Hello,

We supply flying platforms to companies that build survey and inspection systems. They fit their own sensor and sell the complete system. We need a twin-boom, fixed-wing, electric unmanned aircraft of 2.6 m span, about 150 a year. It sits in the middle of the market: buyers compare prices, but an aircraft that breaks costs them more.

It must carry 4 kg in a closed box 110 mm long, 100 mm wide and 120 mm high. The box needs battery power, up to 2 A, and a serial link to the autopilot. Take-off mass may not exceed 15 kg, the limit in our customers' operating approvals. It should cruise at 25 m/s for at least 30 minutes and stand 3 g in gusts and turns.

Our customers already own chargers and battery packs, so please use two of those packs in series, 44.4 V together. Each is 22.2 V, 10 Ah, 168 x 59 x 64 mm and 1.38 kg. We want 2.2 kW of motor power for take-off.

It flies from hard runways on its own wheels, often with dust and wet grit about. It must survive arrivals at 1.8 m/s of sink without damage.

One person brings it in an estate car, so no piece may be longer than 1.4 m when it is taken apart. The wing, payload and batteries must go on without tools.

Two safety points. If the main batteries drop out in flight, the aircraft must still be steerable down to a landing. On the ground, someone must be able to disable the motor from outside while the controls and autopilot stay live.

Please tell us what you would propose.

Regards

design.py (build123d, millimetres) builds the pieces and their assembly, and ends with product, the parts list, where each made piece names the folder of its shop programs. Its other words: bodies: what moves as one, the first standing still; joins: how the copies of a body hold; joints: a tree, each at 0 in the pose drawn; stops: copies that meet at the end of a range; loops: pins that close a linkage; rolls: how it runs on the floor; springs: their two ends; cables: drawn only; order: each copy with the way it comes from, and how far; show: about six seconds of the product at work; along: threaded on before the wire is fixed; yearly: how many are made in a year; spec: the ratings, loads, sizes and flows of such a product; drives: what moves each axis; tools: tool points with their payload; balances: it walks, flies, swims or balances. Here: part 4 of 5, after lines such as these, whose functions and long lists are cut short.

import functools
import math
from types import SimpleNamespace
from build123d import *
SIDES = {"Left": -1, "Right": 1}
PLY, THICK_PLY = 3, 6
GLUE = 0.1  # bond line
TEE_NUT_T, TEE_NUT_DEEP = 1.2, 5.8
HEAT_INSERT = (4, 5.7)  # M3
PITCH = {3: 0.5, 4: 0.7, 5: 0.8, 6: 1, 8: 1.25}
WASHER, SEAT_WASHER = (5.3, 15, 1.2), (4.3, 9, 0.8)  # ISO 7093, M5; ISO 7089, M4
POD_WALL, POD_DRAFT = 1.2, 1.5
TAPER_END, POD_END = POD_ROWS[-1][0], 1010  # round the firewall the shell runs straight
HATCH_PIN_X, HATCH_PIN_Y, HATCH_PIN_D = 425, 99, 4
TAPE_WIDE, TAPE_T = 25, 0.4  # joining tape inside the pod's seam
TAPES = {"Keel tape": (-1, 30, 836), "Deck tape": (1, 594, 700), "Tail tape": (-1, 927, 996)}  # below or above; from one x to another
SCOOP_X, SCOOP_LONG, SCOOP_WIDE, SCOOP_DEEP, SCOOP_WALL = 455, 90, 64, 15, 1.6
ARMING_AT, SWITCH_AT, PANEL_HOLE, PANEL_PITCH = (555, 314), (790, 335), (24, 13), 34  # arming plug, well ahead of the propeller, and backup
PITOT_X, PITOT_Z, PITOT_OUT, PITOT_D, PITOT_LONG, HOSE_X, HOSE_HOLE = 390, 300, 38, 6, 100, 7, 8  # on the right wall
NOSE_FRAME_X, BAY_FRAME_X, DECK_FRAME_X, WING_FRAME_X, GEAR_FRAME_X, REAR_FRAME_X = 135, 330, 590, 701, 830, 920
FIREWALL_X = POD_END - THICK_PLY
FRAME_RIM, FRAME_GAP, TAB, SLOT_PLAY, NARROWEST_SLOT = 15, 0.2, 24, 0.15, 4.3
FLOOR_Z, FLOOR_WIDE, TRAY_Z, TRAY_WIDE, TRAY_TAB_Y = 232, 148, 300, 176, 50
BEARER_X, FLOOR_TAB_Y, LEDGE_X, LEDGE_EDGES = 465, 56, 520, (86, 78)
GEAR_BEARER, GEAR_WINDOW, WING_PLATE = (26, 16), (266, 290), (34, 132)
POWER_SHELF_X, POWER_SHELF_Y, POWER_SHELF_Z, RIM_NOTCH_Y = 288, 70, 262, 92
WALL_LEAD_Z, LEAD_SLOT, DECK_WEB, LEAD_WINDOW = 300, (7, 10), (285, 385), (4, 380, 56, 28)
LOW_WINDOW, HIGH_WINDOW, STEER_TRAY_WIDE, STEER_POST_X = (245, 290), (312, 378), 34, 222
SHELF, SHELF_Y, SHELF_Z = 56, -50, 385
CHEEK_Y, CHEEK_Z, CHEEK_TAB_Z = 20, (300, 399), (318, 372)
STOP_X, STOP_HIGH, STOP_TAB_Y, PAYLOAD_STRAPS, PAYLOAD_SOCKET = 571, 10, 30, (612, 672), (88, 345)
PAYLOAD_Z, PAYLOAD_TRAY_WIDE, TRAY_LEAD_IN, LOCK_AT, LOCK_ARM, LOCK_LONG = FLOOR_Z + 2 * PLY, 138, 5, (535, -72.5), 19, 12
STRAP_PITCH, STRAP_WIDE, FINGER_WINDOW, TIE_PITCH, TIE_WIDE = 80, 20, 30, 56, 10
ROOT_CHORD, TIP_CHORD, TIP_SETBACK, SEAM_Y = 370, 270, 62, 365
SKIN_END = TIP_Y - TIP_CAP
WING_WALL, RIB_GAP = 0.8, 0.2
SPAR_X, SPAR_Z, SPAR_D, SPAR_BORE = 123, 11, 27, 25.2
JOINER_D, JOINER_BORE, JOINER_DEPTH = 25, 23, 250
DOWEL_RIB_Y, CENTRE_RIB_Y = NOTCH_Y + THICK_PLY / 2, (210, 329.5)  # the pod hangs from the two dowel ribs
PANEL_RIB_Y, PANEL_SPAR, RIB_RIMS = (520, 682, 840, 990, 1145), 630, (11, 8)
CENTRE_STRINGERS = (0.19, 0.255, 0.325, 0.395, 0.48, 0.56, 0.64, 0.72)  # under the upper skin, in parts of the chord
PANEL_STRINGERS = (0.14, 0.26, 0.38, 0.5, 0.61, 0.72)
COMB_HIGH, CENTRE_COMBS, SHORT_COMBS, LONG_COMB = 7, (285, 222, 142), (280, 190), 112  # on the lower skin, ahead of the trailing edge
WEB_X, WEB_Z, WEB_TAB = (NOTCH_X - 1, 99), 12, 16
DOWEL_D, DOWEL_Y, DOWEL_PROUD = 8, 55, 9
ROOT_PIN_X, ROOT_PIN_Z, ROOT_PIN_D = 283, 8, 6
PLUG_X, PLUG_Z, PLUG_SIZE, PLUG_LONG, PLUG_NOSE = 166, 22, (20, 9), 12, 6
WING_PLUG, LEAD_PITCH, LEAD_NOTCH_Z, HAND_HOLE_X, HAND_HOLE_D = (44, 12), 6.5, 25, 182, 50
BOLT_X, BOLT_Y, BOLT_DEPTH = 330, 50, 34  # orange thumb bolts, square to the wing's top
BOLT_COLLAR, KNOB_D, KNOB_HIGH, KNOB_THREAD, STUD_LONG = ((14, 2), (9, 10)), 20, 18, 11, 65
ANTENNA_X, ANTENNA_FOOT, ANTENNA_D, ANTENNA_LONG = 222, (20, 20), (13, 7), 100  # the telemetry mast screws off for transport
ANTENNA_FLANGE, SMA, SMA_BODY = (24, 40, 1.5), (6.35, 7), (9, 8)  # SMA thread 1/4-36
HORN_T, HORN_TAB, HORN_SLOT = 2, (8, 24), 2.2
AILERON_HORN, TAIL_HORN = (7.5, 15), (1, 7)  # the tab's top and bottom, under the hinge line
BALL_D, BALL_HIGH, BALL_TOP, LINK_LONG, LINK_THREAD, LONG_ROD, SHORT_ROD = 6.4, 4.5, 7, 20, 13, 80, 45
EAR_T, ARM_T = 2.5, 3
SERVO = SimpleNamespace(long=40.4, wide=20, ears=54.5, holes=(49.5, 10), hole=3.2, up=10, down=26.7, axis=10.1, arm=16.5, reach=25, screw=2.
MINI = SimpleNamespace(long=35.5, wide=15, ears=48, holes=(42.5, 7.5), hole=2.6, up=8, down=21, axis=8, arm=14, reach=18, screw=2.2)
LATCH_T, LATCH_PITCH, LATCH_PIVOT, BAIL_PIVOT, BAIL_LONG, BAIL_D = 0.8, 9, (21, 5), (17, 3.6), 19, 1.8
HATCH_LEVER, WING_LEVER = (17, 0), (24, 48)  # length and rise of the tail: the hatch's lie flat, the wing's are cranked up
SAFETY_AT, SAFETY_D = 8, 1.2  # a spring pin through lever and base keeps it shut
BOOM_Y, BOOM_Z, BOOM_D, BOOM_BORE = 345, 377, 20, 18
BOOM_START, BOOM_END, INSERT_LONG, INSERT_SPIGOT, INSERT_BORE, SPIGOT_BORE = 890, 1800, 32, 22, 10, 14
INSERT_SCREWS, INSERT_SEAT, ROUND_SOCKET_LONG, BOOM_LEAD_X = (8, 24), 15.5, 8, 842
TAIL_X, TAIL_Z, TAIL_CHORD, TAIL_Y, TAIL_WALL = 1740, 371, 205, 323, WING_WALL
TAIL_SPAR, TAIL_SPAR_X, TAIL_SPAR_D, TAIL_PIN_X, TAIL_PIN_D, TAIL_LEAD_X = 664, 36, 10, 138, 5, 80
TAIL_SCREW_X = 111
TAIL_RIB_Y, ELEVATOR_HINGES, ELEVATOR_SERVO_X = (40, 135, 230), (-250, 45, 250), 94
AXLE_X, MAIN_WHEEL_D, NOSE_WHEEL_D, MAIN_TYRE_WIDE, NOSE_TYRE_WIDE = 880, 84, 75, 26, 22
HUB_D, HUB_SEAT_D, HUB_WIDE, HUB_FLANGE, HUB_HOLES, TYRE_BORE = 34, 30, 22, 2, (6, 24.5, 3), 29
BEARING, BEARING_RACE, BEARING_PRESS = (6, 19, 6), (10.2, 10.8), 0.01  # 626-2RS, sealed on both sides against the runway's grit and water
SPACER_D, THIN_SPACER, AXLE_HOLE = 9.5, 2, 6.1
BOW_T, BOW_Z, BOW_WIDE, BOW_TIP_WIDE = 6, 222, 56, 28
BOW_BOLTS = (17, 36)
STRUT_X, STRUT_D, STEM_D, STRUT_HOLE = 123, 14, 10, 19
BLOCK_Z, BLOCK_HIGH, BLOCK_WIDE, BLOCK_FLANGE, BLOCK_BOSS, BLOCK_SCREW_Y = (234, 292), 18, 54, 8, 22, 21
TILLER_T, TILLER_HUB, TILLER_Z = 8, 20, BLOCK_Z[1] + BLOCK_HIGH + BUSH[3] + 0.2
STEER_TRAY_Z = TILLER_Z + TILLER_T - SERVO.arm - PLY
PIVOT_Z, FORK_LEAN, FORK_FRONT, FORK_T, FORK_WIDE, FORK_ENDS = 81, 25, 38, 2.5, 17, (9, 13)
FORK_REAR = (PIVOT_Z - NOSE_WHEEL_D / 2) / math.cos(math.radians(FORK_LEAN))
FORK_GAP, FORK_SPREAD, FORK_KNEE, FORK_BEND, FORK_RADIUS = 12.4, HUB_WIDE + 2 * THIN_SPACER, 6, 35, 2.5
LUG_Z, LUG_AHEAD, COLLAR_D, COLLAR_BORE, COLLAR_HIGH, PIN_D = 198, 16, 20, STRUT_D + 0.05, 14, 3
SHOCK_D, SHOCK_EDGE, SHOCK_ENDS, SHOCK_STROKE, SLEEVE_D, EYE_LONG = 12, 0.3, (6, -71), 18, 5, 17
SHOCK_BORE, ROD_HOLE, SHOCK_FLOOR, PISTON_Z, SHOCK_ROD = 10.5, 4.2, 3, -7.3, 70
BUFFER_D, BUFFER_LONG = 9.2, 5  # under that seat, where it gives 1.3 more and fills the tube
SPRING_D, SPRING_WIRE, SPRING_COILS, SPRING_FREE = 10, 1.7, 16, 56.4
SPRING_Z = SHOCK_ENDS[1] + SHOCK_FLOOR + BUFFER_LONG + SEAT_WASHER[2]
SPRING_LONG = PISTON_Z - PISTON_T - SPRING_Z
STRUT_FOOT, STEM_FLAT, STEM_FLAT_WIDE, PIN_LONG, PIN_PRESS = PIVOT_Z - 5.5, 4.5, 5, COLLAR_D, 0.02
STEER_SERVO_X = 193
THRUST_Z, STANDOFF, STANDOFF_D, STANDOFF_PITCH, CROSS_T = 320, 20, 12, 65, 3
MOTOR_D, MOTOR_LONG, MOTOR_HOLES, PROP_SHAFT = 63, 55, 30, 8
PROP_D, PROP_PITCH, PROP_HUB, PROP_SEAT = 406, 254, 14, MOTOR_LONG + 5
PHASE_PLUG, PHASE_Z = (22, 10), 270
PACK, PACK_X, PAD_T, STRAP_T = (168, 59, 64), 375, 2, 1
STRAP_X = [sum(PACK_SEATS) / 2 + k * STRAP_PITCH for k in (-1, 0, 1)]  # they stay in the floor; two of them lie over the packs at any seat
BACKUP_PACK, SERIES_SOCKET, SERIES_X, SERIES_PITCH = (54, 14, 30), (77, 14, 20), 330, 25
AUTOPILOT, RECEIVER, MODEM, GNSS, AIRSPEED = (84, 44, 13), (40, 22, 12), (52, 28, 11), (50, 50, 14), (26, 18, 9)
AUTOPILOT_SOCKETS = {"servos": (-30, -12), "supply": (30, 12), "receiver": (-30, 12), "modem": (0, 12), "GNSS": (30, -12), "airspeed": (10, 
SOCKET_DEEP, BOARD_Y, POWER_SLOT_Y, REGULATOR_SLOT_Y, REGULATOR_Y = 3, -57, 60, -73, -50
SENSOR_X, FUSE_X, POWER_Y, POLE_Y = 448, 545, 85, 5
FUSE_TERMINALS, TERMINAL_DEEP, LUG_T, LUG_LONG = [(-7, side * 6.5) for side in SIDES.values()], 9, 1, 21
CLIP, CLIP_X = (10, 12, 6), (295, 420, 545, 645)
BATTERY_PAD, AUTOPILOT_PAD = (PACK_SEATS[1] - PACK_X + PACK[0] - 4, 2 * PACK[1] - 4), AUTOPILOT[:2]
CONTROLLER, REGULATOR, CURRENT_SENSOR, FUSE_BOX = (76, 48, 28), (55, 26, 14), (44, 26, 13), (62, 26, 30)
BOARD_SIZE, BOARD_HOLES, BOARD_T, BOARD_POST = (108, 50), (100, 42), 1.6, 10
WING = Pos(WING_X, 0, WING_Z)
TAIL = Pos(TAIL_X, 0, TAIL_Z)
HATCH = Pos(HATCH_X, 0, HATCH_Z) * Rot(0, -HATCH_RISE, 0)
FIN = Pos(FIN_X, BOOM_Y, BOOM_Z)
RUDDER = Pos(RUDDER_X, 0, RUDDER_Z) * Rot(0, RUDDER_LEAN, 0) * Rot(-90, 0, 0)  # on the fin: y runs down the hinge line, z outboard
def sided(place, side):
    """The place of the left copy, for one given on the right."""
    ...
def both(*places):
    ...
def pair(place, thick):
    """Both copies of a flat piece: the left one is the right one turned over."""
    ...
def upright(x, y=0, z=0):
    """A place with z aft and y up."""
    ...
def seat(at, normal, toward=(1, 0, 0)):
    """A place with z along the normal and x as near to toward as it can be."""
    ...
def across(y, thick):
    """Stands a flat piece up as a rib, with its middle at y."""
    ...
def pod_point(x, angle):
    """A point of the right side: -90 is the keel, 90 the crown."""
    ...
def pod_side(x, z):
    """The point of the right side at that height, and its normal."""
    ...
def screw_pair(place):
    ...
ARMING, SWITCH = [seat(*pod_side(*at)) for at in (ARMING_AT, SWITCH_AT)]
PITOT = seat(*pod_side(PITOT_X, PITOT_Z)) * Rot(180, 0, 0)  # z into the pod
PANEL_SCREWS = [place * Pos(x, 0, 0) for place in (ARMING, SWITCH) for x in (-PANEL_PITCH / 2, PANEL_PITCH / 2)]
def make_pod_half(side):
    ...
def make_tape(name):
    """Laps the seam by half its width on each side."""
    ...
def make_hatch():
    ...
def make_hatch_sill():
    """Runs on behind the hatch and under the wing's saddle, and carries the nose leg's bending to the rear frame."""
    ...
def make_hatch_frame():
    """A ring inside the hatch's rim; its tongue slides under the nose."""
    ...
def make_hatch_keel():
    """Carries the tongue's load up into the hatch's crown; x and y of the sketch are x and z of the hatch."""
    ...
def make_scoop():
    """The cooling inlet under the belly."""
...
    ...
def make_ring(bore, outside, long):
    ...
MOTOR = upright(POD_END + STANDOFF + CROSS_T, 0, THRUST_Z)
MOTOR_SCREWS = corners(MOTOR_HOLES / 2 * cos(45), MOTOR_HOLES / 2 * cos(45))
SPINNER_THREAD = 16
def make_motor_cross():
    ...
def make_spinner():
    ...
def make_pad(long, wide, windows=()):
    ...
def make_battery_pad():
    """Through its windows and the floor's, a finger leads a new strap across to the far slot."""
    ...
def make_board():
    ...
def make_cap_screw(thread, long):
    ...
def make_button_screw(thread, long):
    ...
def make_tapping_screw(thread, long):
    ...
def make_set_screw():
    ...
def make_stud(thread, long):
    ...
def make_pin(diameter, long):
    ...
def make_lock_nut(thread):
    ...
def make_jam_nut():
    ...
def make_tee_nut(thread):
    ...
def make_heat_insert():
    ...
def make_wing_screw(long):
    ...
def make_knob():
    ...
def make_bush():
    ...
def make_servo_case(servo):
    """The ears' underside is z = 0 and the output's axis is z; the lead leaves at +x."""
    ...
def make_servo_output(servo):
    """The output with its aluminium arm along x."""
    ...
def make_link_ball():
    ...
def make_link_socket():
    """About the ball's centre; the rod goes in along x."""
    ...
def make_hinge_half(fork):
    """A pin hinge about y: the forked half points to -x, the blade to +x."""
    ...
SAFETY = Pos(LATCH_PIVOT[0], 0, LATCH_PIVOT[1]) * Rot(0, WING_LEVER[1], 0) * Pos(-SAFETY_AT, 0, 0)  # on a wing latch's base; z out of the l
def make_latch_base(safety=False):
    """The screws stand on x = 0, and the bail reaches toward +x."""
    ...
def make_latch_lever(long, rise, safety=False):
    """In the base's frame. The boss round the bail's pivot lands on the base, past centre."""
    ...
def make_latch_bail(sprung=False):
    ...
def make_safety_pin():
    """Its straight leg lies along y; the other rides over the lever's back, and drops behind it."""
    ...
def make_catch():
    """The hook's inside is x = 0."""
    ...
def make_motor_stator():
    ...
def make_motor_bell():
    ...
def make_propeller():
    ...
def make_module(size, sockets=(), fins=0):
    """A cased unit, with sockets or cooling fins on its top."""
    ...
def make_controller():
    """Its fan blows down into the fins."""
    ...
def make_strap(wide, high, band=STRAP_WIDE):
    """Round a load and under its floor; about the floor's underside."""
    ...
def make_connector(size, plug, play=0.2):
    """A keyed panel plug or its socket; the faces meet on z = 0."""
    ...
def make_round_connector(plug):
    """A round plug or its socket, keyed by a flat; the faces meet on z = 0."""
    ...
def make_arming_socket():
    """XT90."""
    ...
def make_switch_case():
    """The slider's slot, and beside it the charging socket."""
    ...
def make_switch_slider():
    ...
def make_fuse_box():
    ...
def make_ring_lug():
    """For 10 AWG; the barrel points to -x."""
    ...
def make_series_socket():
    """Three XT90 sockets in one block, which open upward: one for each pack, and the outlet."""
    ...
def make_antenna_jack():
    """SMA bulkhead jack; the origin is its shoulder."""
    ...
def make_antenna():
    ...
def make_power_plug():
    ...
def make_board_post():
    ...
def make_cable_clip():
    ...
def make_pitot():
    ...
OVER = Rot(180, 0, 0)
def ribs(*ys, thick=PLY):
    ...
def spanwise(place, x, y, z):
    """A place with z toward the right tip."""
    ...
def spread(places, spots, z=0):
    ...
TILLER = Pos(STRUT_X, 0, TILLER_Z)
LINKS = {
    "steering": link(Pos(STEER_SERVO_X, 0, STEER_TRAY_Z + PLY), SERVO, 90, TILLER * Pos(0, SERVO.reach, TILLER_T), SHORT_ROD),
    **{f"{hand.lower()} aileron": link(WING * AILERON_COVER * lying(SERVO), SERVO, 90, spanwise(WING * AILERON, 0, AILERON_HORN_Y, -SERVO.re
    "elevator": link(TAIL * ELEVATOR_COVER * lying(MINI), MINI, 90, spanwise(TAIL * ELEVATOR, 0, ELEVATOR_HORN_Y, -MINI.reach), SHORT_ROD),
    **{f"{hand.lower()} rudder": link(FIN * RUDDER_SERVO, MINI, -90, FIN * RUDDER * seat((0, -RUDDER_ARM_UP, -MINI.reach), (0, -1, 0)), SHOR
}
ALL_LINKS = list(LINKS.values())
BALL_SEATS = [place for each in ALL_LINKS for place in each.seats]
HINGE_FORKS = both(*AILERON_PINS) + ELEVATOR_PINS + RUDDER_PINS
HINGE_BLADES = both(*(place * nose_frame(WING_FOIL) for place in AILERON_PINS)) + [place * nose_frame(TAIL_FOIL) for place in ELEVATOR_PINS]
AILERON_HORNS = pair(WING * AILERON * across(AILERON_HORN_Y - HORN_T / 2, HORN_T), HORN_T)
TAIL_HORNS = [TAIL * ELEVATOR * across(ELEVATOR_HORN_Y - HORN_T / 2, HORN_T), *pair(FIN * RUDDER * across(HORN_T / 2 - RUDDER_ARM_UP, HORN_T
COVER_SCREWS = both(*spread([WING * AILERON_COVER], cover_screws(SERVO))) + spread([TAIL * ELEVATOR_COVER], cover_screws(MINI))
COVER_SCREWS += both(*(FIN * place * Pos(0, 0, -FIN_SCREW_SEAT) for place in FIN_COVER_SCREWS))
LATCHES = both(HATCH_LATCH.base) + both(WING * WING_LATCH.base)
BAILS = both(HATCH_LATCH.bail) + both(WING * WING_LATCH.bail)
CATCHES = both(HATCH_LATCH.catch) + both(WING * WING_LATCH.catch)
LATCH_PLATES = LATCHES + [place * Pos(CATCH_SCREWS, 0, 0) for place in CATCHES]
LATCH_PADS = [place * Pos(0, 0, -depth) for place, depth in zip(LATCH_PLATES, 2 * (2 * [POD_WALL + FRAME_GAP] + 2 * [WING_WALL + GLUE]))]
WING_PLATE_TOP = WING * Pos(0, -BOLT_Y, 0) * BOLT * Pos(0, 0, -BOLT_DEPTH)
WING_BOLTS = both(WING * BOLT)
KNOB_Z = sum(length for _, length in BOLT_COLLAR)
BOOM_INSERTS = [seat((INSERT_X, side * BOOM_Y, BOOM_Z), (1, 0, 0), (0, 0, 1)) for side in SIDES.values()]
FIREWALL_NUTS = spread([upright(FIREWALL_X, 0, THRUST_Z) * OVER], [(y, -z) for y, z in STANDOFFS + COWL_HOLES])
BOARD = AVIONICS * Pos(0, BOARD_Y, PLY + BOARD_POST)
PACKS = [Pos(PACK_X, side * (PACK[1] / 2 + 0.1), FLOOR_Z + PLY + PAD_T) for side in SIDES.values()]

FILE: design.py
UNITS = {
    "Autopilot": AVIONICS * Pos(0, 0, PLY + PAD_T),
    "Receiver": AVIONICS * Pos(-32, 64, PLY),
    "Modem": AVIONICS * Pos(26, 64, PLY),
    "Battery socket": Pos(SERIES_X, POWER_Y, POWER_SHELF_Z + PLY),
    "Current sensor": Pos(SENSOR_X, POWER_Y, POWER_SHELF_Z + PLY),
    "Fuse box": Pos(FUSE_X, POWER_Y, POWER_SHELF_Z + PLY),
    "Backup pack": AVIONICS * Pos(18, 36, PLY),
    "Speed controller": POWER * Pos(0, 0, PLY),
    "Regulator": POWER * Pos(0, REGULATOR_Y, PLY),
    "GNSS receiver": Pos(WING_FRAME_X - SHELF / 2, SHELF_Y, SHELF_Z + PLY),
    "Airspeed sensor": AVIONICS * Pos(-36, 36, PLY),
    "Arming socket": ARMING * Pos(0, 0, -POD_WALL - FRAME_GAP),
    "Backup switch": SWITCH * Pos(0, 0, -POD_WALL - FRAME_GAP),
}
LUGS = spread([UNITS["Fuse box"]], FUSE_TERMINALS, FUSE_BOX[2])
CLIPS = [sided(seat(*pod_side(x, WALL_LEAD_Z)), -1) * Pos(0, 0, -POD_WALL - FRAME_GAP) * OVER for x in CLIP_X]
LOCK, BEARER_Z = Pos(*LOCK_AT, FLOOR_Z), BOW_Z + THICK_PLY
# Plugs: z points from the plug into its socket, except on the XT90s
*BATTERY_PLUGS, OUTLET_PLUG = [UNITS["Battery socket"] * Pos(k * SERIES_PITCH, 0, SERIES_SOCKET[2] - 2) for k in (-1, 0, 1)]
PHASE_CONNECTOR = seat((POD_END, 0, PHASE_Z), (-1, 0, 0), (0, 1, 0))
PAYLOAD_CONNECTOR = upright(DECK_FRAME_X - PLY, *PAYLOAD_SOCKET)
WING_CONNECTOR = WING * seat((WEB_X[0], 0, WEB_Z), (-1, 0, 0), (0, 1, 0))
ROOT_CONNECTORS = both(spanwise(WING, PLUG_X, SEAM_Y, PLUG_Z) * OVER)
ROUND_CONNECTORS = [*(place * OVER for place in BOOM_INSERTS), spanwise(TAIL, TAIL_LEAD_X, -TAIL_Y, 0) * OVER]

CENTRE_STRINGER_SEATS = [stringer_place(part, *STRIP_ROOMS["Centre stringer"]) for part in CENTRE_STRINGERS]
PANEL_STRINGER_SEATS = both(*(stringer_place(part, *STRIP_ROOMS["Panel stringer"]) for part in PANEL_STRINGERS))


def combs(name, *aheads):
    """Of both panels."""
    return [pair(comb_place(name, ahead), PLY)[k] for k in (0, 1) for ahead in aheads]


# Wheels: z along the axle, from the hub's first face
MAIN_HUBS = both(seat((AXLE_X, WHEEL_Y - HUB_WIDE / 2, AXLE_Z), (0, 1, 0)))
HUBS = [*MAIN_HUBS, FORK * Pos(FORK_REAR, 0, -HUB_WIDE / 2)]
BEARINGS = [hub * Pos(0, 0, z) for hub in HUBS for z in (0, HUB_WIDE - BEARING[2])]
FORK_BOLTS = [FORK * Pos(x, 0, 0) for x in (0, -FORK_FRONT)]
FORK_SIDE = FORK_GAP / 2 + FORK_T

if __name__ == "__main__":
    centre_rib, tail_rib, latch_pad = make_centre_rib(), make_tail_rib(), make_latch_pad()
    hinge_fork, hinge_blade, link_ball, link_socket = make_hinge_half(True), make_hinge_half(False), make_link_ball(), make_link_socket()
    assembly = Compound(children=[
        make_pod_half(-1),  # Left pod half-1
        make_pod_half(1),  # Right pod half-1
        make_tape("Keel tape"),  # Keel tape-1
        make_tape("Deck tape"),  # Deck tape-1
        make_tape("Tail tape"),  # Tail tape-1
        upright(NOSE_FRAME_X) * make_nose_frame(),  # Nose frame-1
        upright(BAY_FRAME_X) * make_bay_frame(),  # Bay frame-1
        upright(BEARER_X) * make_floor_bearer(),  # Floor bearer-1
        upright(DECK_FRAME_X) * make_deck_frame(),  # Deck frame-1
        upright(WING_FRAME_X) * make_wing_frame(),  # Wing frame-1
        upright(GEAR_FRAME_X) * make_gear_frame(),  # Gear frame-1
        upright(REAR_FRAME_X) * make_rear_frame(),  # Rear frame-1
        upright(FIREWALL_X) * make_firewall(),  # Firewall-1
        Pos(0, 0, FLOOR_Z) * make_bay_floor(),  # Bay floor-1
        Pos(0, 0, POWER_SHELF_Z) * make_power_shelf(),  # Power shelf-1
        Pos(0, 0, NOSE_DECK_Z) * make_nose_deck(),  # Nose deck-1
        *[place * make_tray_rail() for place in RAILS],  # Tray rail
        LOCK * Pos(0, 0, PLY) * make_lock_pad(),  # Lock pad-1
        LOCK * OVER * make_tee_nut(4),  # Tray nut-1
        LOCK * Pos(0, 0, 3 * PLY) * make_wing_screw(LOCK_LONG),  # Tray screw-1
        Pos(0, 0, PAYLOAD_Z) * make_payload_tray(),  # Payload tray-1
        upright(STOP_X, 0, PAYLOAD_Z + PLY) * make_payload_stop(),  # Payload stop-1
        *[upright(x, 0, PAYLOAD_Z) * make_strap(2 * PACK[1], 0) for x in PAYLOAD_STRAPS],  # Payload strap
        PAYLOAD_CONNECTOR * make_connector(PLUG_SIZE, False),  # Payload socket-1
        AVIONICS * make_avionics_tray(),  # Avionics tray-1
        POWER * make_power_tray(),  # Power tray-1
        Pos(WING_FRAME_X, SHELF_Y, SHELF_Z) * make_shelf(),  # Shelf-1
        POWER * Pos(0, 0, BOW_Z - TRAY_Z) * make_gear_plate(),  # Gear plate-1
        *[POWER * Pos(0, side * BOW_BOLTS[1], BEARER_Z - TRAY_Z) * make_gear_bearer() for side in SIDES.values()],  # Gear bearer
        Pos(STEER_SERVO_X, 0, STEER_TRAY_Z) * make_steering_tray(),  # Steering tray-1
        upright(STEER_POST_X, 0, FLOOR_Z + PLY) * make_steering_post(),  # Steering post-1
        *[across(side * (CHEEK_Y + PLY / 2), PLY) * make_cheek() for side in SIDES.values()],  # Cheek
        WING_PLATE_TOP * Pos(0, 0, -THICK_PLY) * make_wing_plate(),  # Wing plate-1
        *[place * make_hatch_sill() for place in pair(HATCH * Pos(0, 0, -PLY), PLY)],  # Hatch sill
        Pos(pod_point(SCOOP_X, -90)) * make_scoop(),  # Scoop-1
        *[place * make_tee_nut(4) for place in FIREWALL_NUTS],  # Firewall nut
        *[Pos(AXLE_X + x, y, BEARER_Z + GEAR_BEARER[1]) * make_tee_nut(5) for x, y in GEAR_BOLTS],  # Gear nut
        *[place * Pos(0, 0, -BOLT_DEPTH - THICK_PLY) * OVER * make_tee_nut(6) for place in WING_BOLTS],  # Wing plate nut
        HATCH * make_hatch(),  # Hatch-1
        HATCH * make_hatch_frame(),  # Hatch frame-1
        HATCH * across(0, PLY) * make_hatch_keel(),  # Hatch keel-1
        *[HATCH * Pos(HATCH_PIN_X, side * HATCH_PIN_Y, PLY) * OVER * make_pin(HATCH_PIN_D, 8) for side in SIDES.values()],  # Hatch pin
        *[place * make_latch_base() for place in LATCHES[:2]],  # Latch base
        *[place * make_latch_lever(*HATCH_LEVER) for place in LATCHES[:2]],  # Latch lever
        *[place * make_latch_bail() for place in BAILS[:2]],  # Latch bail
        *[place * make_latch_base(safety=True) for place in LATCHES[2:]],  # Wing latch base
        *[place * make_latch_lever(*WING_LEVER, safety=True) for place in LATCHES[2:]],  # Wing latch lever
        *[place * make_latch_bail(sprung=True) for place in BAILS[2:]],  # Wing latch bail
        *[place * SAFETY * make_safety_pin() for place in LATCHES[2:]],  # Safety pin
        *[place * make_catch() for place in CATCHES],  # Catch
        *[place * latch_pad for place in LATCH_PADS],  # Latch pad
        *[place * make_tapping_screw(2.2, 9.5) for plate in LATCH_PLATES for place in screw_pair(plate * Pos(0, 0, LATCH_T))],  # Latch screw
        WING * make_centre_skin(1),  # Centre upper skin-1
        WING * make_centre_skin(-1),  # Centre lower skin-1
        *[place * make_dowel_rib() for place in ribs(DOWEL_RIB_Y, thick=THICK_PLY)],  # Dowel rib
        *[place * centre_rib for place in ribs(*CENTRE_RIB_Y)],  # Centre rib
        *[comb_place("Centre comb", ahead) * make_comb("Centre comb") for ahead in CENTRE_COMBS],  # Centre comb
        *[place * make_strip("Centre stringer") for place in CENTRE_STRINGER_SEATS],  # Centre stringer
        *[place * make_strip("Centre nose strip") for place in both(nose_place(*STRIP_ROOMS["Centre nose strip"]))],  # Centre nose strip
        trailing_place(*STRIP_ROOMS["Centre trailing strip"]) * make_strip("Centre trailing strip"),  # Centre trailing strip-1
        *[place * make_root_rib(False) for place in ribs(SEAM_Y - THICK_PLY / 2, thick=THICK_PLY)],  # Centre root rib
        *[WING * upright(x) * make_wing_web() for x in WEB_X],  # Wing web
        *[WING * upright(WEB_X[0] - DOWEL_PROUD, side * DOWEL_Y, WEB_Z) * make_dowel() for side in SIDES.values()],  # Wing dowel
        spanwise(WING, SPAR_X, -SEAM_Y, SPAR_Z) * make_ring(SPAR_BORE, SPAR_D, 2 * SEAM_Y),  # Centre spar-1
        WING * CENTRE_LINE * make_strip("Centre rear spar"),  # Centre rear spar-1
        *[place * make_bolt_block() for place in WING_BOLTS],  # Bolt block
        *[place * make_bolt_collar() for place in WING_BOLTS],  # Bolt collar
        *[place * Pos(0, 0, KNOB_Z + KNOB_THREAD - 1) * make_stud(6, STUD_LONG) for place in WING_BOLTS],  # Wing stud
        *[place * Pos(0, 0, KNOB_Z) * make_knob() for place in WING_BOLTS],  # Ball knob
        WING * ANTENNA * make_antenna_foot(),  # Antenna foot-1
        WING * ANTENNA * make_antenna_jack(),  # Antenna jack-1
        WING * ANTENNA * make_antenna(),  # Antenna-1
        *[place * make_boom_socket() for place in both(SOCKET)],  # Boom socket
        *[place * make_socket_cap() for place in both(SOCKET)],  # Socket cap
        *[place * CAP_INSERT * make_heat_insert() for place in both(SOCKET)],  # Cap insert
        *[place * CAP_SCREW * OVER * make_button_screw(3, 8) for place in both(SOCKET)],  # Cap screw
        PITOT * make_pitot_mast(),  # Pitot mast-1
        PITOT * seat((-6, 0, -PITOT_OUT), (-1, 0, 0), (0, 0, 1)) * make_pitot(),  # Pitot tube-1
        WING_CONNECTOR * make_connector(WING_PLUG, False),  # Wing socket-1
        WING_CONNECTOR * make_connector(WING_PLUG, True),  # Wing plug-1
        *[place * make_connector(PLUG_SIZE, False) for place in ROOT_CONNECTORS],  # Root socket
        *[place * make_connector(PLUG_SIZE, True) for place in ROOT_CONNECTORS],  # Root plug
        *[place * make_round_connector(False) for place in ROUND_CONNECTORS],  # Round socket
        *[place * make_round_connector(True) for place in ROUND_CONNECTORS],  # Round plug
        WING * make_panel_skin(1, -1),  # Left upper skin-1
        WING * make_panel_skin(-1, -1),  # Left lower skin-1
        WING * make_panel_skin(1, 1),  # Right upper skin-1
        WING * make_panel_skin(-1, 1),  # Right lower skin-1
        *[place * make_root_rib(True) for place in ribs(SEAM_Y + THICK_PLY / 2, thick=THICK_PLY)],  # Panel root rib
        *[place * make_panel_rib(PANEL_RIB_Y[0]) for place in ribs(PANEL_RIB_Y[0])],  # First rib
        *[place * make_panel_rib(PANEL_RIB_Y[1]) for place in ribs(PANEL_RIB_Y[1])],  # Second rib
        *[place * make_panel_rib(PANEL_RIB_Y[2]) for place in ribs(PANEL_RIB_Y[2])],  # Third rib
        *[place * make_panel_rib(PANEL_RIB_Y[3]) for place in ribs(PANEL_RIB_Y[3])],  # Fourth rib
        *[place * make_panel_rib(PANEL_RIB_Y[4]) for place in ribs(PANEL_RIB_Y[4])],  # Fifth rib
        *[place * make_tip_rib() for place in ribs(SKIN_END - GLUE - PLY / 2)],  # Tip rib
        *[place * Pos(sum(station(PANEL_RIB_Y[1] + PLY / 2)), 0, 0) * make_trailing_rib() for place in ribs(PANEL_RIB_Y[1])],  # Trailing rib
        *[place * make_comb("Short comb") for place in combs("Short comb", *SHORT_COMBS)],  # Short comb
        *[place * make_comb("Long comb") for place in combs("Long comb", LONG_COMB)],  # Long comb
        *[place * make_strip("Panel stringer") for place in PANEL_STRINGER_SEATS],  # Panel stringer
        *[place * make_strip("Panel nose strip") for place in both(nose_place(*STRIP_ROOMS["Panel nose strip"]))],  # Panel nose strip
        *[place * make_strip("Panel trailing strip") for place in both(trailing_place(*STRIP_ROOMS["Panel trailing strip"]))],  # Panel trailing strip
        *[place * make_ring(SPAR_BORE, SPAR_D, PANEL_SPAR) for place in both(spanwise(WING, SPAR_X, SEAM_Y, SPAR_Z))],  # Panel spar
        *[place * make_tube(JOINER_D, JOINER_BORE, 2 * JOINER_DEPTH, 0.7) for place in both(spanwise(WING, SPAR_X, SEAM_Y - JOINER_DEPTH, SPAR_Z))],  # Joiner
        *[place * make_pin(ROOT_PIN_D, 16) for place in both(spanwise(WING, ROOT_PIN_X, SEAM_Y - 9, ROOT_PIN_Z))],  # Root pin
        sided(WING * AILERON, -1) * make_strip("Panel rear spar", -1),  # Left rear spar-1
        WING * AILERON * make_strip("Panel rear spar"),  # Right rear spar-1
        WING * Pos(0, -SKIN_END, 0) * make_tip_cap(-1),  # Left tip cap-1
        WING * Pos(0, SKIN_END, 0) * make_tip_cap(1),  # Right tip cap-1
        sided(WING * AILERON, -1) * make_strip("Aileron", -1),  # Left aileron-1
        WING * AILERON * make_strip("Aileron"),  # Right aileron-1
        *[place * make_aileron_skin(1) for place in pair(WING * AILERON * aileron_face(1), WING_WALL)],  # Aileron upper skin
        *[place * make_aileron_skin(-1) for place in pair(WING * AILERON * aileron_face(-1), WING_WALL)],  # Aileron lower skin
        *[place * make_horn(AILERON_HORN, SERVO.reach) for place in AILERON_HORNS],  # Aileron horn
        *[place * make_servo_frame(SERVO) for place in both(WING * AILERON_COVER * Pos(cover_plan(SERVO)[0]))],  # Aileron servo frame
        sided(WING * AILERON_COVER, -1) * make_servo_cover(SERVO, -1),  # Left servo cover-1
        WING * AILERON_COVER * make_servo_cover(SERVO),  # Right servo cover-1
        *[place * OVER * make_tapping_screw(2.2, 6.5) for place in COVER_SCREWS],  # Cover screw
        *[place * make_boom_insert() for place in BOOM_INSERTS],  # Boom insert
        *[place * Pos(0, 0, INSERT_LONG) * make_ring(BOOM_BORE, BOOM_D, BOOM_END - BOOM_START) for place in BOOM_INSERTS],  # Boom
        *[place * seat((-INSERT_SEAT, 0, z), (-1, 0, 0), (0, 1, 0)) * make_button_screw(4, 10) for place in BOOM_INSERTS for z in INSERT_SCREWS],  # Boom screw
        sided(FIN, -1) * make_fin_half(True, -1),  # Left fin inner half-1
        sided(FIN, -1) * make_fin_half(False, -1),  # Left fin outer half-1
        FIN * make_fin_half(True, 1),  # Right fin inner half-1
        FIN * make_fin_half(False, 1),  # Right fin outer half-1
        sided(FIN, -1) * make_fin_cover(-1),  # Left fin cover-1
        FIN * make_fin_cover(1),  # Right fin cover-1
        sided(FIN, -1) * make_rudder(-1),  # Left rudder-1
        FIN * make_rudder(1),  # Right rudder-1
        TAIL * make_tail_skin(1),  # Tail upper skin-1
        TAIL * make_tail_skin(-1),  # Tail lower skin-1
        *[TAIL * across(side * y, PLY) * tail_rib for side in SIDES.values() for y in TAIL_RIB_Y],  # Tail rib
        *[TAIL * across(side * (TAIL_Y - THICK_PLY / 2), THICK_PLY) * make_tail_root_rib() for side in SIDES.values()],  # Tail root rib
        spanwise(TAIL, TAIL_SPAR_X, -TAIL_SPAR / 2, 0) * make_tube(TAIL_SPAR_D, TAIL_SPAR_D - 2, TAIL_SPAR, 0.4),  # Tail spar-1
        TAIL * make_tail_nose_strip(),  # Tail nose strip-1
        TAIL * ELEVATOR * make_strip("Tail rear spar"),  # Tail rear spar-1
        *[place * make_pin(TAIL_PIN_D, 16) for place in both(spanwise(TAIL, TAIL_PIN_X, TAIL_Y - 8, 0))],  # Tail pin
        *[place * OVER * make_tee_nut(4) for place in both(spanwise(TAIL, TAIL_SCREW_X, TAIL_Y - THICK_PLY, 0))],  # Tail nut
        *[place * make_wing_screw(THUMB_LONG) for place in both(spanwise(TAIL, TAIL_SCREW_X, BOOM_Y + THUMB_SEAT, 0))],  # Thumb screw
        TAIL * ELEVATOR * make_strip("Elevator"),  # Elevator-1
        *[place * make_horn(TAIL_HORN, MINI.reach) for place in TAIL_HORNS],  # Tail horn
        TAIL * ELEVATOR_COVER * Pos(cover_plan(MINI)[0]) * make_servo_frame(MINI),  # Elevator servo frame-1
        TAIL * ELEVATOR_COVER * make_servo_cover(MINI),  # Elevator servo cover-1
        *[place * hinge_fork for place in HINGE_FORKS],  # Hinge fork
        *[place * hinge_blade for place in HINGE_BLADES],  # Hinge blade
        *[each.case * make_servo_case(SERVO) for each in ALL_LINKS[:3]],  # Servo
        *[each.output * make_servo_output(SERVO) for each in ALL_LINKS[:3]],  # Servo arm
        *[each.case * make_servo_case(MINI) for each in ALL_LINKS[3:]],  # Mini servo
        *[each.output * make_servo_output(MINI) for each in ALL_LINKS[3:]],  # Mini servo arm
        *[place * make_button_screw(3, 10) for place in spread([LINKS["steering"].case], ear_holes(SERVO), EAR_T)],  # Steering servo screw
        *[place * OVER * make_lock_nut(3) for place in spread([LINKS["steering"].case], ear_holes(SERVO), -PLY)],  # Steering servo nut
        *[place * make_tapping_screw(2.9, 9.5) for place in spread([each.case for each in ALL_LINKS[1:3]], ear_holes(SERVO), EAR_T)],  # Aileron servo screw
        *[place * make_tapping_screw(2.2, 9.5) for place in spread([each.case for each in ALL_LINKS[3:]], ear_holes(MINI), EAR_T)],  # Mini servo screw
        *[place * link_ball for place in BALL_SEATS],  # Link ball
        *[place * link_socket for each in ALL_LINKS for place in each.sockets],  # Link socket
        *[place * upright(LINK_LONG) * make_jam_nut() for each in ALL_LINKS for place in each.sockets],  # Jam nut
        *[place * Pos(0, 0, BALL_TOP) * make_cap_screw(3, 10) for place in BALL_SEATS[::2]],  # Arm screw
        *[place * Pos(0, 0, BALL_TOP) * make_cap_screw(3, 14) for place in BALL_SEATS[1::2]],  # Link screw
        *[place * Pos(0, 0, -HORN_T) * OVER * make_lock_nut(3) for place in BALL_SEATS[3::2]],  # Horn nut
        *[each.rod * make_stud(3, LONG_ROD) for each in ALL_LINKS[1:3]],  # Long pushrod
        *[each.rod * make_stud(3, SHORT_ROD) for each in ALL_LINKS[:1] + ALL_LINKS[3:]],  # Short pushrod
        Pos(AXLE_X, 0, 0) * make_main_bow(),  # Main bow-1
        *[Pos(AXLE_X + x, y, BOW_Z - BOW_T) * OVER * make_cap_screw(5, 30) for x, y in GEAR_BOLTS],  # Gear screw
        *[hub * make_hub() for hub in HUBS],  # Hub
        *[hub * Pos(0, 0, HUB_WIDE / 2) * make_tyre(MAIN_WHEEL_D, MAIN_TYRE_WIDE) for hub in MAIN_HUBS],  # Main tyre
        HUBS[2] * Pos(0, 0, HUB_WIDE / 2) * make_tyre(NOSE_WHEEL_D, NOSE_TYRE_WIDE),  # Nose tyre-1
        *[place * make_ring(BEARING[0], BEARING_RACE[0], BEARING[2]) for place in BEARINGS],  # Inner ring
        *[place * make_ring(BEARING_RACE[1], BEARING[1], BEARING[2]) for place in BEARINGS],  # Outer ring
        *[hub * Pos(0, 0, BEARING[2]) * make_tube(*TUBES["Bearing spacer"]) for hub in HUBS],  # Bearing spacer
        *[hub * Pos(0, 0, -AXLE_STAND) * make_axle_spacer() for hub in MAIN_HUBS],  # Axle spacer
        *[place * make_tube(*TUBES["Thin spacer"]) for place in (*(hub * Pos(0, 0, HUB_WIDE) for hub in HUBS), HUBS[2] * OVER)],  # Thin spacer
        *[hub * Pos(0, 0, HUB_WIDE + THIN_SPACER) * make_button_screw(6, 50) for hub in MAIN_HUBS],  # Main axle
        HUBS[2] * OVER * Pos(0, 0, THIN_SPACER + FORK_T) * make_button_screw(6, 40),  # Nose axle-1

        *[place * make_lock_nut(6) for place in (*(hub * OVER * Pos(0, 0, AXLE_STAND + BOW_T) for hub in MAIN_HUBS), HUBS[2] * Pos(0, 0, HUB_WIDE + THIN_SPACER + FORK_T))],  # Axle nut
        *[Pos(STRUT_X, 0, z) * make_nose_block() for z in BLOCK_Z],  # Nose block
        *[place * make_bush() for place in (Pos(STRUT_X, 0, BLOCK_Z[0]) * OVER, Pos(STRUT_X, 0, BLOCK_Z[1] + BLOCK_HIGH))],  # Bush
        *[upright(NOSE_FRAME_X + THICK_PLY, y, z) * make_ring(*WASHER) for y, z in BLOCK_HOLES],  # Block washer
        *[upright(NOSE_FRAME_X + THICK_PLY + WASHER[2], y, z) * make_button_screw(5, 16) for y, z in BLOCK_HOLES],  # Block screw
        Pos(STRUT_X, 0, STRUT_FOOT) * make_strut(),  # Strut-1
        TILLER * make_tiller(),  # Tiller-1
        TILLER * upright(STEM_FLAT + 5, 0, TILLER_T / 2) * make_set_screw(),  # Set screw-1
        Pos(STRUT_X, 0, LUG_Z - COLLAR_HIGH / 2) * make_collar(),  # Collar-1
        Pos(STRUT_X, 0, LUG_Z + COLLAR_HIGH / 2) * make_tube(*TUBES["Thrust sleeve"]),  # Thrust sleeve-1
        *[seat((x, -PIN_LONG / 2, LUG_Z), (0, 1, 0)) * make_pin(PIN_D, PIN_LONG) for x in (STRUT_X, LUG.X)],  # Collar pin
        *[place * Pos(0, 0, FORK_GAP / 2) * make_fork_arm() for place in (FORK * OVER, FORK)],  # Fork arm
        *[place * Pos(0, 0, -FORK_GAP / 2) * make_tube(*TUBES["Fork sleeve"]) for place in FORK_BOLTS],  # Fork sleeve
        *[place * OVER * Pos(0, 0, FORK_SIDE) * make_button_screw(3, 22) for place in FORK_BOLTS],  # Fork screw
        *[place * Pos(0, 0, FORK_SIDE) * make_lock_nut(3) for place in FORK_BOLTS],  # Fork nut
        SHOCK * Pos(0, 0, SHOCK_ENDS[1]) * make_shock_tube(),  # Shock tube-1
        SHOCK * Pos(0, 0, SHOCK_ENDS[1] - EYE_LONG) * make_shock_eye(),  # Shock eye-1
        SHOCK * Pos(0, 0, PISTON_Z) * make_cap_screw(4, SHOCK_ROD),  # Shock rod-1
        SHOCK * Pos(0, 0, PISTON_Z) * OVER * make_piston(),  # Piston-1
        SHOCK * Pos(0, 0, SHOCK_ENDS[1] + SHOCK_FLOOR) * make_ring(ROD_HOLE, BUFFER_D, BUFFER_LONG),  # Buffer-1
        SHOCK * Pos(0, 0, SPRING_Z - SEAT_WASHER[2]) * make_ring(*SEAT_WASHER),  # Spring seat-1
        SHOCK * Pos(0, 0, SPRING_Z) * make_ring(SPRING_D - 2 * SPRING_WIRE, SPRING_D, SPRING_LONG),  # Spring-1
        *[upright(POD_END, y, THRUST_Z + z) * make_tube(*TUBES["Motor standoff"]) for y, z in STANDOFFS],  # Motor standoff
        MOTOR * Pos(0, 0, -CROSS_T) * make_motor_cross(),  # Motor cross-1
        *[place * make_cap_screw(4, 30) for place in spread([MOTOR], STANDOFFS)],  # Standoff screw
        *[place * OVER * make_cap_screw(4, 8) for place in spread([MOTOR], MOTOR_SCREWS, -CROSS_T)],  # Motor screw
        MOTOR * make_motor_stator(),  # Motor stator-1
        MOTOR * make_motor_bell(),  # Motor bell-1
        MOTOR * Pos(0, 0, PROP_SEAT) * make_propeller(),  # Propeller-1
        MOTOR * Pos(0, 0, PROP_SEAT + PROP_HUB) * make_spinner(),  # Spinner nut-1
        PHASE_CONNECTOR * make_connector(PHASE_PLUG, False, -0.04),  # Phase socket-1
        PHASE_CONNECTOR * make_connector(PHASE_PLUG, True),  # Phase plug-1
        upright(POD_END, 0, THRUST_Z) * make_cowl(),  # Cowl-1
        *[upright(POD_END + 3, y, THRUST_Z + z) * make_cap_screw(4, 10) for y, z in COWL_HOLES],  # Cowl screw
        Pos(STRAP_X[1], 0, FLOOR_Z + PLY) * make_battery_pad(),  # Battery pad-1
        *[place * make_module(PACK) for place in PACKS],  # Battery pack
        *[upright(x, 0, FLOOR_Z) * make_strap(2 * PACK[1], PAD_T + PACK[2]) for x in STRAP_X[:2]],  # Battery strap
        upright(STRAP_X[2], 0, FLOOR_Z) * make_strap(2 * PACK[1], PAD_T),  # Rear battery strap-1
        UNITS["Backup pack"] * make_module(BACKUP_PACK),  # Backup pack-1
        UNITS["Battery socket"] * make_series_socket(),  # Battery socket-1
        *[place * make_power_plug() for place in BATTERY_PLUGS],  # Battery plug
        OUTLET_PLUG * make_power_plug(),  # Outlet plug-1
        *[place * make_cable_clip() for place in CLIPS],  # Cable clip
        AVIONICS * Pos(0, 0, PLY) * make_pad(*AUTOPILOT_PAD),  # Autopilot pad-1
        UNITS["Autopilot"] * make_module(AUTOPILOT, AUTOPILOT_SOCKETS.values()),  # Autopilot-1
        UNITS["Receiver"] * make_module(RECEIVER),  # Receiver-1
        UNITS["Modem"] * make_module(MODEM),  # Modem-1
        UNITS["Current sensor"] * make_module(CURRENT_SENSOR),  # Current sensor-1
        UNITS["Fuse box"] * make_fuse_box(),  # Fuse box-1
        *[place * make_ring_lug() for place in LUGS],  # Ring lug
        *[place * Pos(0, 0, LUG_T) * make_button_screw(5, 8) for place in LUGS],  # Terminal screw
        UNITS["Speed controller"] * make_controller(),  # Speed controller-1
        *[POWER * upright(end * TIE_PITCH / 2) * make_strap(*CONTROLLER[1:], TIE_WIDE) for end in (-1, 1)],  # Controller strap
        UNITS["Regulator"] * make_module(REGULATOR, fins=4),  # Regulator-1
        UNITS["GNSS receiver"] * make_module(GNSS),  # GNSS receiver-1
        UNITS["Airspeed sensor"] * make_module(AIRSPEED),  # Airspeed sensor-1
        UNITS["Arming socket"] * make_arming_socket(),  # Arming socket-1
        UNITS["Arming socket"] * make_power_plug(),  # Arming plug-1
        UNITS["Backup switch"] * make_switch_case(),  # Backup switch-1
        UNITS["Backup switch"] * make_switch_slider(),  # Switch slider-1
        *[place * make_button_screw(3, 6) for place in PANEL_SCREWS],  # Panel screw
        BOARD * make_board(),  # Servo board-1
        *[place * make_board_post() for place in spread([BOARD], BOARD_SCREWS, -BOARD_POST)],  # Board post
        *[place * make_button_screw(3, 6) for place in spread([BOARD], BOARD_SCREWS, BOARD_T)],  # Board screw
        *[place * OVER * make_button_screw(3, 8) for place in spread([BOARD], BOARD_SCREWS, -BOARD_POST - PLY)],  # Post screw
    ])


# ---------------------------------------------------------------- product

AFT, FORE, RIGHT, LEFT, UP, DOWN = (1, 0, 0), (-1, 0, 0), (0, 1, 0), (0, -1, 0), (0, 0, 1), (0, 0, -1)
WHITE, BLACK, YELLOW, BRIGHT = "#e4e4e6 paint", "black plastic", "#e0b020 plastic", "aluminium"
PANEL_RIBS = [f"{nth} rib" for nth in ("First", "Second", "Third", "Fourth", "Fifth")]
FRAMES = [f"{name} frame-1" for name in ("Nose", "Bay", "Deck", "Wing", "Gear", "Rear")] + ["Firewall-1"]


def xyz(vector):
    return [round(v, 4) + 0.0 for v in vector]


def many(name, count, nth=0):
    """The nth run of so many copies."""
    return [f"{name}-{nth * count + k + 1}" for k in range(count)]


def each_of(nth, *names):
    return [f"{name}-{nth + 1}" for name in names]


def made(material, finish, *names, **more):
    return {name: {"folder": name.lower().replace(" ", "_"), "material": material, "finish": finish, **more} for name in names}


def standard(size, *names):
    return {name: {"bought": size} for name in names}


def bought(what, material, finish, grams, *threads):
    return {"bought": what, "material": material, "finish": finish, "grams": grams, **({"threads": list(threads)} if threads else {})}


def thread(size, start, end, male=False):
    return {"male": male, "d": size, "pitch": PITCH[size], "from": xyz(start), "to": xyz(end)}


def carbon_tube(outside, bore, long):
    return bought(f"carbon fibre tube {outside} x {bore}, {long} long", "carbon fibre", "#2a2a2c plastic", round(1.55e-3 * math.pi / 4 * (outside**2 - bore**2) * long))


def tee_nut(size, grams):
    return bought(f"tee nut M{size} x 7, steel", "mild steel", "zinc steel", grams, thread(size, (0, 0, -TEE_NUT_DEEP), (0, 0, TEE_NUT_T)))


def servo_pieces(name, servo, what, grams):
    tapped = thread(3, (servo.reach, 0, servo.arm), (servo.reach, 0, servo.arm - ARM_T))
    return {name: bought(what, "PA6-GF30", BLACK, grams - 3), f"{name} arm": bought(what, "aluminium", BRIGHT, 3, tapped)}


def latch_pieces(name, kind, *grams):
    what = f"toggle latch 40 x 15, {kind}, stainless steel, 200 N"
    return {f"{name} {part}": bought(what, "stainless steel", "stainless steel", mass) for part, mass in zip(("base", "lever", "bail"), grams)}


def wing_screw(long, grams):
    return bought(f"wing screw M4 x {long}, DIN 316, zinc steel, with locking patch", "steel", "zinc steel", grams, thread(4, (0, 0, -long), (0, 0, 0), True))


def strap(wide, long):
    return {**bought(f"hook-and-loop strap {wide} x {long}", "nylon webbing", BLACK, round(wide * long / 1300)), "flexible": True}


def tape(long):
    return {**bought(f"woven glass tape {TAPE_WIDE} wide, {long} long, laid in adhesive", "glass fibre", "#d8d8cc plastic", round(1.5e-3 * TAPE_WIDE * TAPE_T * long, 1)), "flexible": True}


def sma_thread(male):
    return {"male": male, "d": SMA[0], "pitch": 0.706, "from": [0, 0, 0], "to": [0, 0, SMA[1] + (not male)]}


LINK, PIN_HINGE = "ball link M3, nylon with brass ball", "pin hinge 3.2 mm, nylon with steel pin"
WHEEL_BEARING = "deep groove ball bearing 626-2RS, 6 x 19 x 6, sealed on both sides"
OUTRUNNER = "brushless outrunner motor 6354, 200 KV, 12S, 2200 W, shaft 8"
SLIDE_SWITCH = "receiver battery slide switch 10 A, with charging socket"
PANEL_THREADS = [thread(3, (x, 0, 0), (x, 0, -4)) for x in (-PANEL_PITCH / 2, PANEL_PITCH / 2)]
PIECES = {
    **made("ASA", WHITE, "Left pod half", "Right pod half", "Hatch"),
    **made("plywood", WHITE, *(f"{part} {face} skin" for part in ("Centre", "Left", "Right", "Aileron", "Tail") for face in ("upper", "lower"))),
    **made("plywood", "birch", "Nose frame", "Bay frame", "Deck frame", "Gear frame", "Rear frame", "Cheek", "Wing plate", "Hatch sill", "Hatch frame", "Hatch keel"),
    **made("plywood", "birch", "Bay floor", "Avionics tray", "Power tray", "Gear plate", "Steering tray", "Steering post", "Shelf", "Floor bearer", "Payload stop"),
    **made("plywood", "birch", "Centre root rib", "Wing web", "Panel root rib", *PANEL_RIBS, "Tip rib", "Trailing rib", "Tail rib", "Tail root rib"),
    **made("plywood", "birch", "Centre rib", *COMBS, "Nose deck", "Power shelf", "Payload tray", "Lock pad"),
    **made("ash", "ash", "Gear bearer"),
    **made("plywood", WHITE, "Wing frame", "Firewall", "Dowel rib"),
    **made("spruce", "spruce", "Centre rear spar", *STRIP_ROOMS),
    **made("spruce", WHITE, "Left rear spar", "Right rear spar", "Tail rear spar", "Tail nose strip", "Left aileron", "Right aileron", "Elevator"),
    **made("PA12", WHITE, "Scoop", "Cowl", "Boom socket", "Socket cap", "Pitot mast", "Elevator servo cover"),
    **made("PA12", WHITE, *(f"{hand} {part}" for hand in SIDES for part in ("tip cap", "servo cover", "fin inner half", "fin outer half", "fin cover", "rudder"))),
    **made("PA12", "white plastic", "Latch pad", "Bolt block", "Aileron servo frame", "Elevator servo frame", "Tray rail"),
    **made("PA12", "black paint", "Antenna foot"),
    **made("phenolic laminate", "#d8d8cc plastic", "Aileron horn", "Tail horn"),
    **made("foam", "dark grey plastic", "Battery pad", "Autopilot pad"),
    **made("aluminium 7075-T6", "black paint", "Main bow"),
    **made("aluminium 7075-T6", BRIGHT, "Strut", "Wing dowel", "Axle spacer", "Bearing spacer", "Thin spacer", "Shock tube"),
    **made("structural steel S355", "zinc steel", "Fork arm"),
    **made("aluminium 6061-T6", BRIGHT, "Hub", "Nose block", "Tiller", "Collar", "Thrust sleeve", "Shock eye"),
    **made("aluminium 6061-T6", BRIGHT, "Boom insert", "Bolt collar", "Motor cross", "Motor standoff", "Spinner nut"),
    **made("brass C360", "brass", "Fork sleeve", "Piston"),
    **made("spring steel", "blackened steel", "Spring"),
    **made("FR4", "green plastic", "Servo board"),
    # Screws that go into metal without a lock nut are set with thread lock, and so are knob and collar on a wing stud, whose lower end has a locking patch
    **standard("ISO4762 M3x10", "Arm screw"),
    **standard("ISO4762 M3x14", "Link screw"),
    **standard("ISO4762 M4x8", "Motor screw"),
    **standard("ISO4762 M4x10", "Cowl screw"),
    **standard("ISO4762 M4x30", "Standoff screw"),
    **standard(f"ISO4762 M4x{SHOCK_ROD}", "Shock rod"),
    **standard("ISO4762 M5x30", "Gear screw"),
    **standard("ISO7380 M3x6", "Panel screw", "Board screw"),
    **standard("ISO7380 M3x8", "Post screw", "Cap screw"),
    **standard("ISO7380 M3x10", "Steering servo screw"),
    **standard("ISO7380 M3x22", "Fork screw"),
    **standard("ISO7380 M4x10", "Boom screw"),
    **standard("ISO7380 M5x8", "Terminal screw"),
    **standard("ISO7380 M5x16", "Block screw"),
    **standard("ISO7380 M6x40", "Nose axle"),
    **standard("ISO7380 M6x50", "Main axle"),
    **standard("TAPPING 2.2x6.5", "Cover screw"),
    **standard("TAPPING 2.2x9.5", "Latch screw", "Mini servo screw"),
    **standard("TAPPING 2.9x9.5", "Aileron servo screw"),
    **standard("ISO4026 M4x5", "Set screw"),
    **standard("ISO10511 M3", "Steering servo nut", "Horn nut", "Fork nut"),
    **standard("ISO4032 M3", "Jam nut"),
    **standard("ISO7040 M6", "Axle nut"),
    **standard("ISO7089 M4", "Spring seat"),
    **standard(f"INSERT M3x{HEAT_INSERT[1]}", "Cap insert"),
    **standard(f"ISO2338 {PIN_D}x{PIN_LONG}", "Collar pin"),
    **standard(f"ISO2338 {HATCH_PIN_D}x8", "Hatch pin"),
    **standard(f"ISO2338 {TAIL_PIN_D}x16", "Tail pin"),
    **standard(f"ISO2338 {ROOT_PIN_D}x16", "Root pin"),
    **standard(f"ROD M3x{LONG_ROD}", "Long pushrod"),
    **standard(f"ROD M3x{SHORT_ROD}", "Short pushrod"),
    **standard(f"ROD M6x{STUD_LONG}", "Wing stud"),
    "Inner ring": bought(WHEEL_BEARING, "steel", "steel", 2),
    "Outer ring": bought(WHEEL_BEARING, "steel", "steel", 6.5),
    "Block washer": bought("large washer M5, 5.3 x 15 x 1.2, ISO 7093", "mild steel", "zinc steel", 1.5),
    "Buffer": bought(f"polyurethane buffer sleeve {BUFFER_D} x {ROD_HOLE} x {BUFFER_LONG}, 90 Shore A", "rubber", "black rubber", 0.3),
    **{name: tape(last - first) for name, (_, first, last) in TAPES.items()},
    "Firewall nut": tee_nut(4, 2),
    "Tail nut": tee_nut(4, 2),
    "Tray nut": tee_nut(4, 2),
    "Gear nut": tee_nut(5, 2.8),
    "Wing plate nut": tee_nut(6, 3.6),
    "Thumb screw": wing_screw(THUMB_LONG, 7),
    "Tray screw": wing_screw(LOCK_LONG, 4.5),
    "Ball knob": bought("ball knob 20 mm, M6, orange", "bakelite", "#ff5a3c plastic", 5.3, thread(6, (0, 0, 0), (0, 0, KNOB_THREAD))),
    "Bush": bought("flanged plain bush 14 x 16 x 12, flange 22, plastic", "filled pa6 with solid lubricant", "dark grey plastic", 1.1),
    "Board post": bought("hexagon standoff M3 x 10, female-female, 5.5 across flats, brass", "brass", "brass", 1.7, thread(3, (0, 0, 0), (0, 0, BOARD_POST))),
    "Cable clip": bought("self-adhesive cable clip 10 x 12, nylon", "PA6", "white plastic", 0.3),
    **latch_pieces("Latch", "flat lever, wire bail", 2.4, 2.2, 1.1),
    **latch_pieces("Wing latch", "cranked lever, bail on two springs of 20 N/mm, eye for a safety pin", 2.7, 2.8, 2.2),
    "Safety pin": {**bought(f"spring cotter pin (R-clip) {SAFETY_D} x 20, stainless steel", "stainless steel", "stainless steel", 0.4), "flexible": True},
    "Catch": bought("catch plate for toggle latch 40, stainless steel", "stainless steel", "stainless steel", 1.1),
    "Centre spar": carbon_tube(SPAR_D, SPAR_BORE, 2 * SEAM_Y),
    "Panel spar": carbon_tube(SPAR_D, SPAR_BORE, PANEL_SPAR),
    "Joiner": carbon_tube(JOINER_D, JOINER_BORE, 2 * JOINER_DEPTH),
    "Boom": carbon_tube(BOOM_D, BOOM_BORE, BOOM_END - BOOM_START),
    "Tail spar": carbon_tube(TAIL_SPAR_D, TAIL_SPAR_D - 2, TAIL_SPAR),
    "Main tyre": bought(f"rubber tyre {MAIN_WHEEL_D} x {MAIN_TYRE_WIDE}, foam core", "rubber", "black rubber", 65),
    "Nose tyre": bought(f"rubber tyre {NOSE_WHEEL_D} x {NOSE_TYRE_WIDE}, foam core", "rubber", "black rubber", 45),
    "Hinge fork": bought(PIN_HINGE, "PA6", "white plastic", 0.25),
    "Hinge blade": bought(PIN_HINGE, "PA6", "white plastic", 0.15),
    "Link ball": bought(LINK, "brass", "brass", 1),
    "Link socket": bought(LINK, "PA6", BLACK, 0.5, thread(3, (LINK_LONG, 0, 0), (LINK_LONG - LINK_THREAD, 0, 0))),
    **servo_pieces("Servo", SERVO, "hobby servo standard 60 g, digital, 180 deg, 2 N m, 7.4 V", 63),
    **servo_pieces("Mini servo", MINI, "hobby servo mini 40 g, digital, metal gears, 2 N m, 7.4 V", 43),
    "Motor stator": bought(OUTRUNNER, "copper on silicon steel", "copper", 330, *(thread(4, (x, y, 0), (x, y, 7)) for x, y in MOTOR_SCREWS)),
    "Motor bell": bought(OUTRUNNER, "aluminium and steel", "black anodised", 220, thread(PROP_SHAFT, (0, 0, PROP_SEAT + PROP_HUB - 2), (0, 0, PROP_SEAT + PROP_HUB + SPINNER_THREAD - 4), True)),
    "Propeller": bought("pusher propeller 16 x 10, two blades, glass-filled nylon", "PA6-GF30", "#3a3a3c plastic", 62),
    "Battery pack": bought("lithium polymer battery 6S 22.2 V 10 Ah 25C, with protection board and its thermistor", "lithium polymer", "#27406e plastic", 1380),
    "Backup pack": bought("LiFePO4 receiver battery 2S 6.6 V 0.7 Ah 20C, with protection board and its thermistor", "lithium iron phosphate", "#27406e plastic", 45),
    "Battery strap": strap(STRAP_WIDE, 450),
    "Rear battery strap": strap(STRAP_WIDE, 450),
    "Payload strap": strap(STRAP_WIDE, 600),
    "Controller strap": strap(TIE_WIDE, 200),
    "Speed controller": bought("brushless speed controller 14S 60 V 80 A, opto-coupled, with cooling fan", "aluminium", "black anodised", 155),
    "Regulator": bought("switching regulator 60 V to 7.4 V, 10 A, 20 A peak", "aluminium", "black anodised", 36),
    "Current sensor": bought("power module 60 V 120 A, voltage and current outputs, 5.2 V 3 A supply, six-pole lead, 10 AWG leads", "FR4 in a plastic sleeve", BLACK, 26),
    "Fuse box": bought("three-way fuse box 58 V with minus bus, M5 terminals, fuses 70 A, 5 A and 3 A", "PA6", BLACK, 52, *(thread(5, (x, y, FUSE_BOX[2]), (x, y, FUSE_BOX[2] - TERMINAL_DEEP)) for x, y in FUSE_TERMINALS)),
    "Ring lug": bought("ring terminal M5 for 10 AWG, copper, on the power module's lead", "copper", "copper", 2),
    "Autopilot": bought("autopilot 5 V 2.5 W, with inertial sensors, barometer, battery monitor, a spare analogue input and a second supply input to 9 V", "aluminium", "dark grey plastic", 59),
    "Antenna": bought(f"whip antenna 868 MHz, {ANTENNA_LONG} long, SMA", "ABS", "white plastic", 9, sma_thread(False)),
    "Antenna jack": bought("SMA bulkhead jack, on RG178 coaxial lead", "brass", "brass", 4, sma_thread(True)),
    "Receiver": bought("radio receiver 2.4 GHz 5 V 0.5 W, with two wire antennas", "ABS", BLACK, 14),
    "Modem": bought("telemetry modem 868 MHz 5 V 0.5 W", "ABS", BLACK, 24),
    "GNSS receiver": bought("GNSS receiver with compass 5 V 1 W", "ABS", BLACK, 32),
    "Airspeed sensor": bought("differential pressure sensor 5 V, I2C", "ABS", BLACK, 6),
    "Pitot tube": bought(f"pitot-static tube {PITOT_D} x {PITOT_LONG}", "aluminium", BRIGHT, 7),
    "Battery socket": bought("XT90 series adapter 90 A, two sockets and the outlet in one block", "PA6", YELLOW, 28),
    "Battery plug": bought("XT90 anti-spark plug 90 A, on the pack's leads", "PA6", YELLOW, 9),
    "Outlet plug": bought("XT90 plug 90 A, on the power module's leads", "PA6", YELLOW, 8),
    "Wing socket": bought("combination panel socket 21W1, twenty poles of 5 A and a coaxial contact of 50 ohms", "PA6", BLACK, 11),
    "Wing plug": bought("combination panel plug 21W1, twenty poles of 5 A and a coaxial contact of 50 ohms", "PA6", BLACK, 11),
    "Round socket": bought("six-pole round socket 3 A, keyed", "PA6", BLACK, 1),
    "Round plug": bought("six-pole round plug 3 A, keyed", "PA6", BLACK, 1.6),
    "Root socket": bought("six-pole panel socket 5 A", "PA6", "green plastic", 3),
    "Root plug": bought("six-pole panel plug 5 A", "PA6", "green plastic", 3),
    "Payload socket": bought("six-pole panel socket 5 A", "PA6", "green plastic", 3),
    "Phase socket": bought("three-pole motor socket 60 A, keyed", "PA6", YELLOW, 5),
    "Phase plug": bought("three-pole motor plug 60 A, keyed", "PA6", YELLOW, 5),
    "Arming socket": bought("XT90 panel socket 90 A", "PA6", YELLOW, 12, *PANEL_THREADS),
    "Backup switch": bought(SLIDE_SWITCH, "PA6", BLACK, 11, *PANEL_THREADS),
    "Switch slider": bought(SLIDE_SWITCH, "PA6", BLACK, 0.3),
    "Arming plug": bought("XT90 anti-spark arming plug 90 A, bridged", "PA6", YELLOW, 11),
}

# For each servo: the body and joint that it moves, the copies of servo, arm and pushrod, hinge frame, range, degrees a second
CONTROLS = {
    "steering": ("nose leg", "Servo-1", "Servo arm-1", "Short pushrod-1", TILLER * Rot(90, 0, 0), [-30, 30], 375),
    "left aileron": ("left aileron", "Servo-2", "Servo arm-2", "Long pushrod-1", sided(WING * AILERON, -1), [-20, 15], 375),
    "right aileron": ("right aileron", "Servo-3", "Servo arm-3", "Long pushrod-2", WING * AILERON, [-20, 15], 375),
    "elevator": ("elevator", "Mini servo-1", "Mini servo arm-1", "Short pushrod-2", TAIL * ELEVATOR, [-20, 20], 400),
    "left rudder": ("left rudder", "Mini servo-2", "Mini servo arm-2", "Short pushrod-3", sided(FIN, -1) * RUDDER, [-25, 25], 400),
    "right rudder": ("right rudder", "Mini servo-3", "Mini servo arm-3", "Short pushrod-4", FIN * RUDDER, [-25, 25], 400),
}
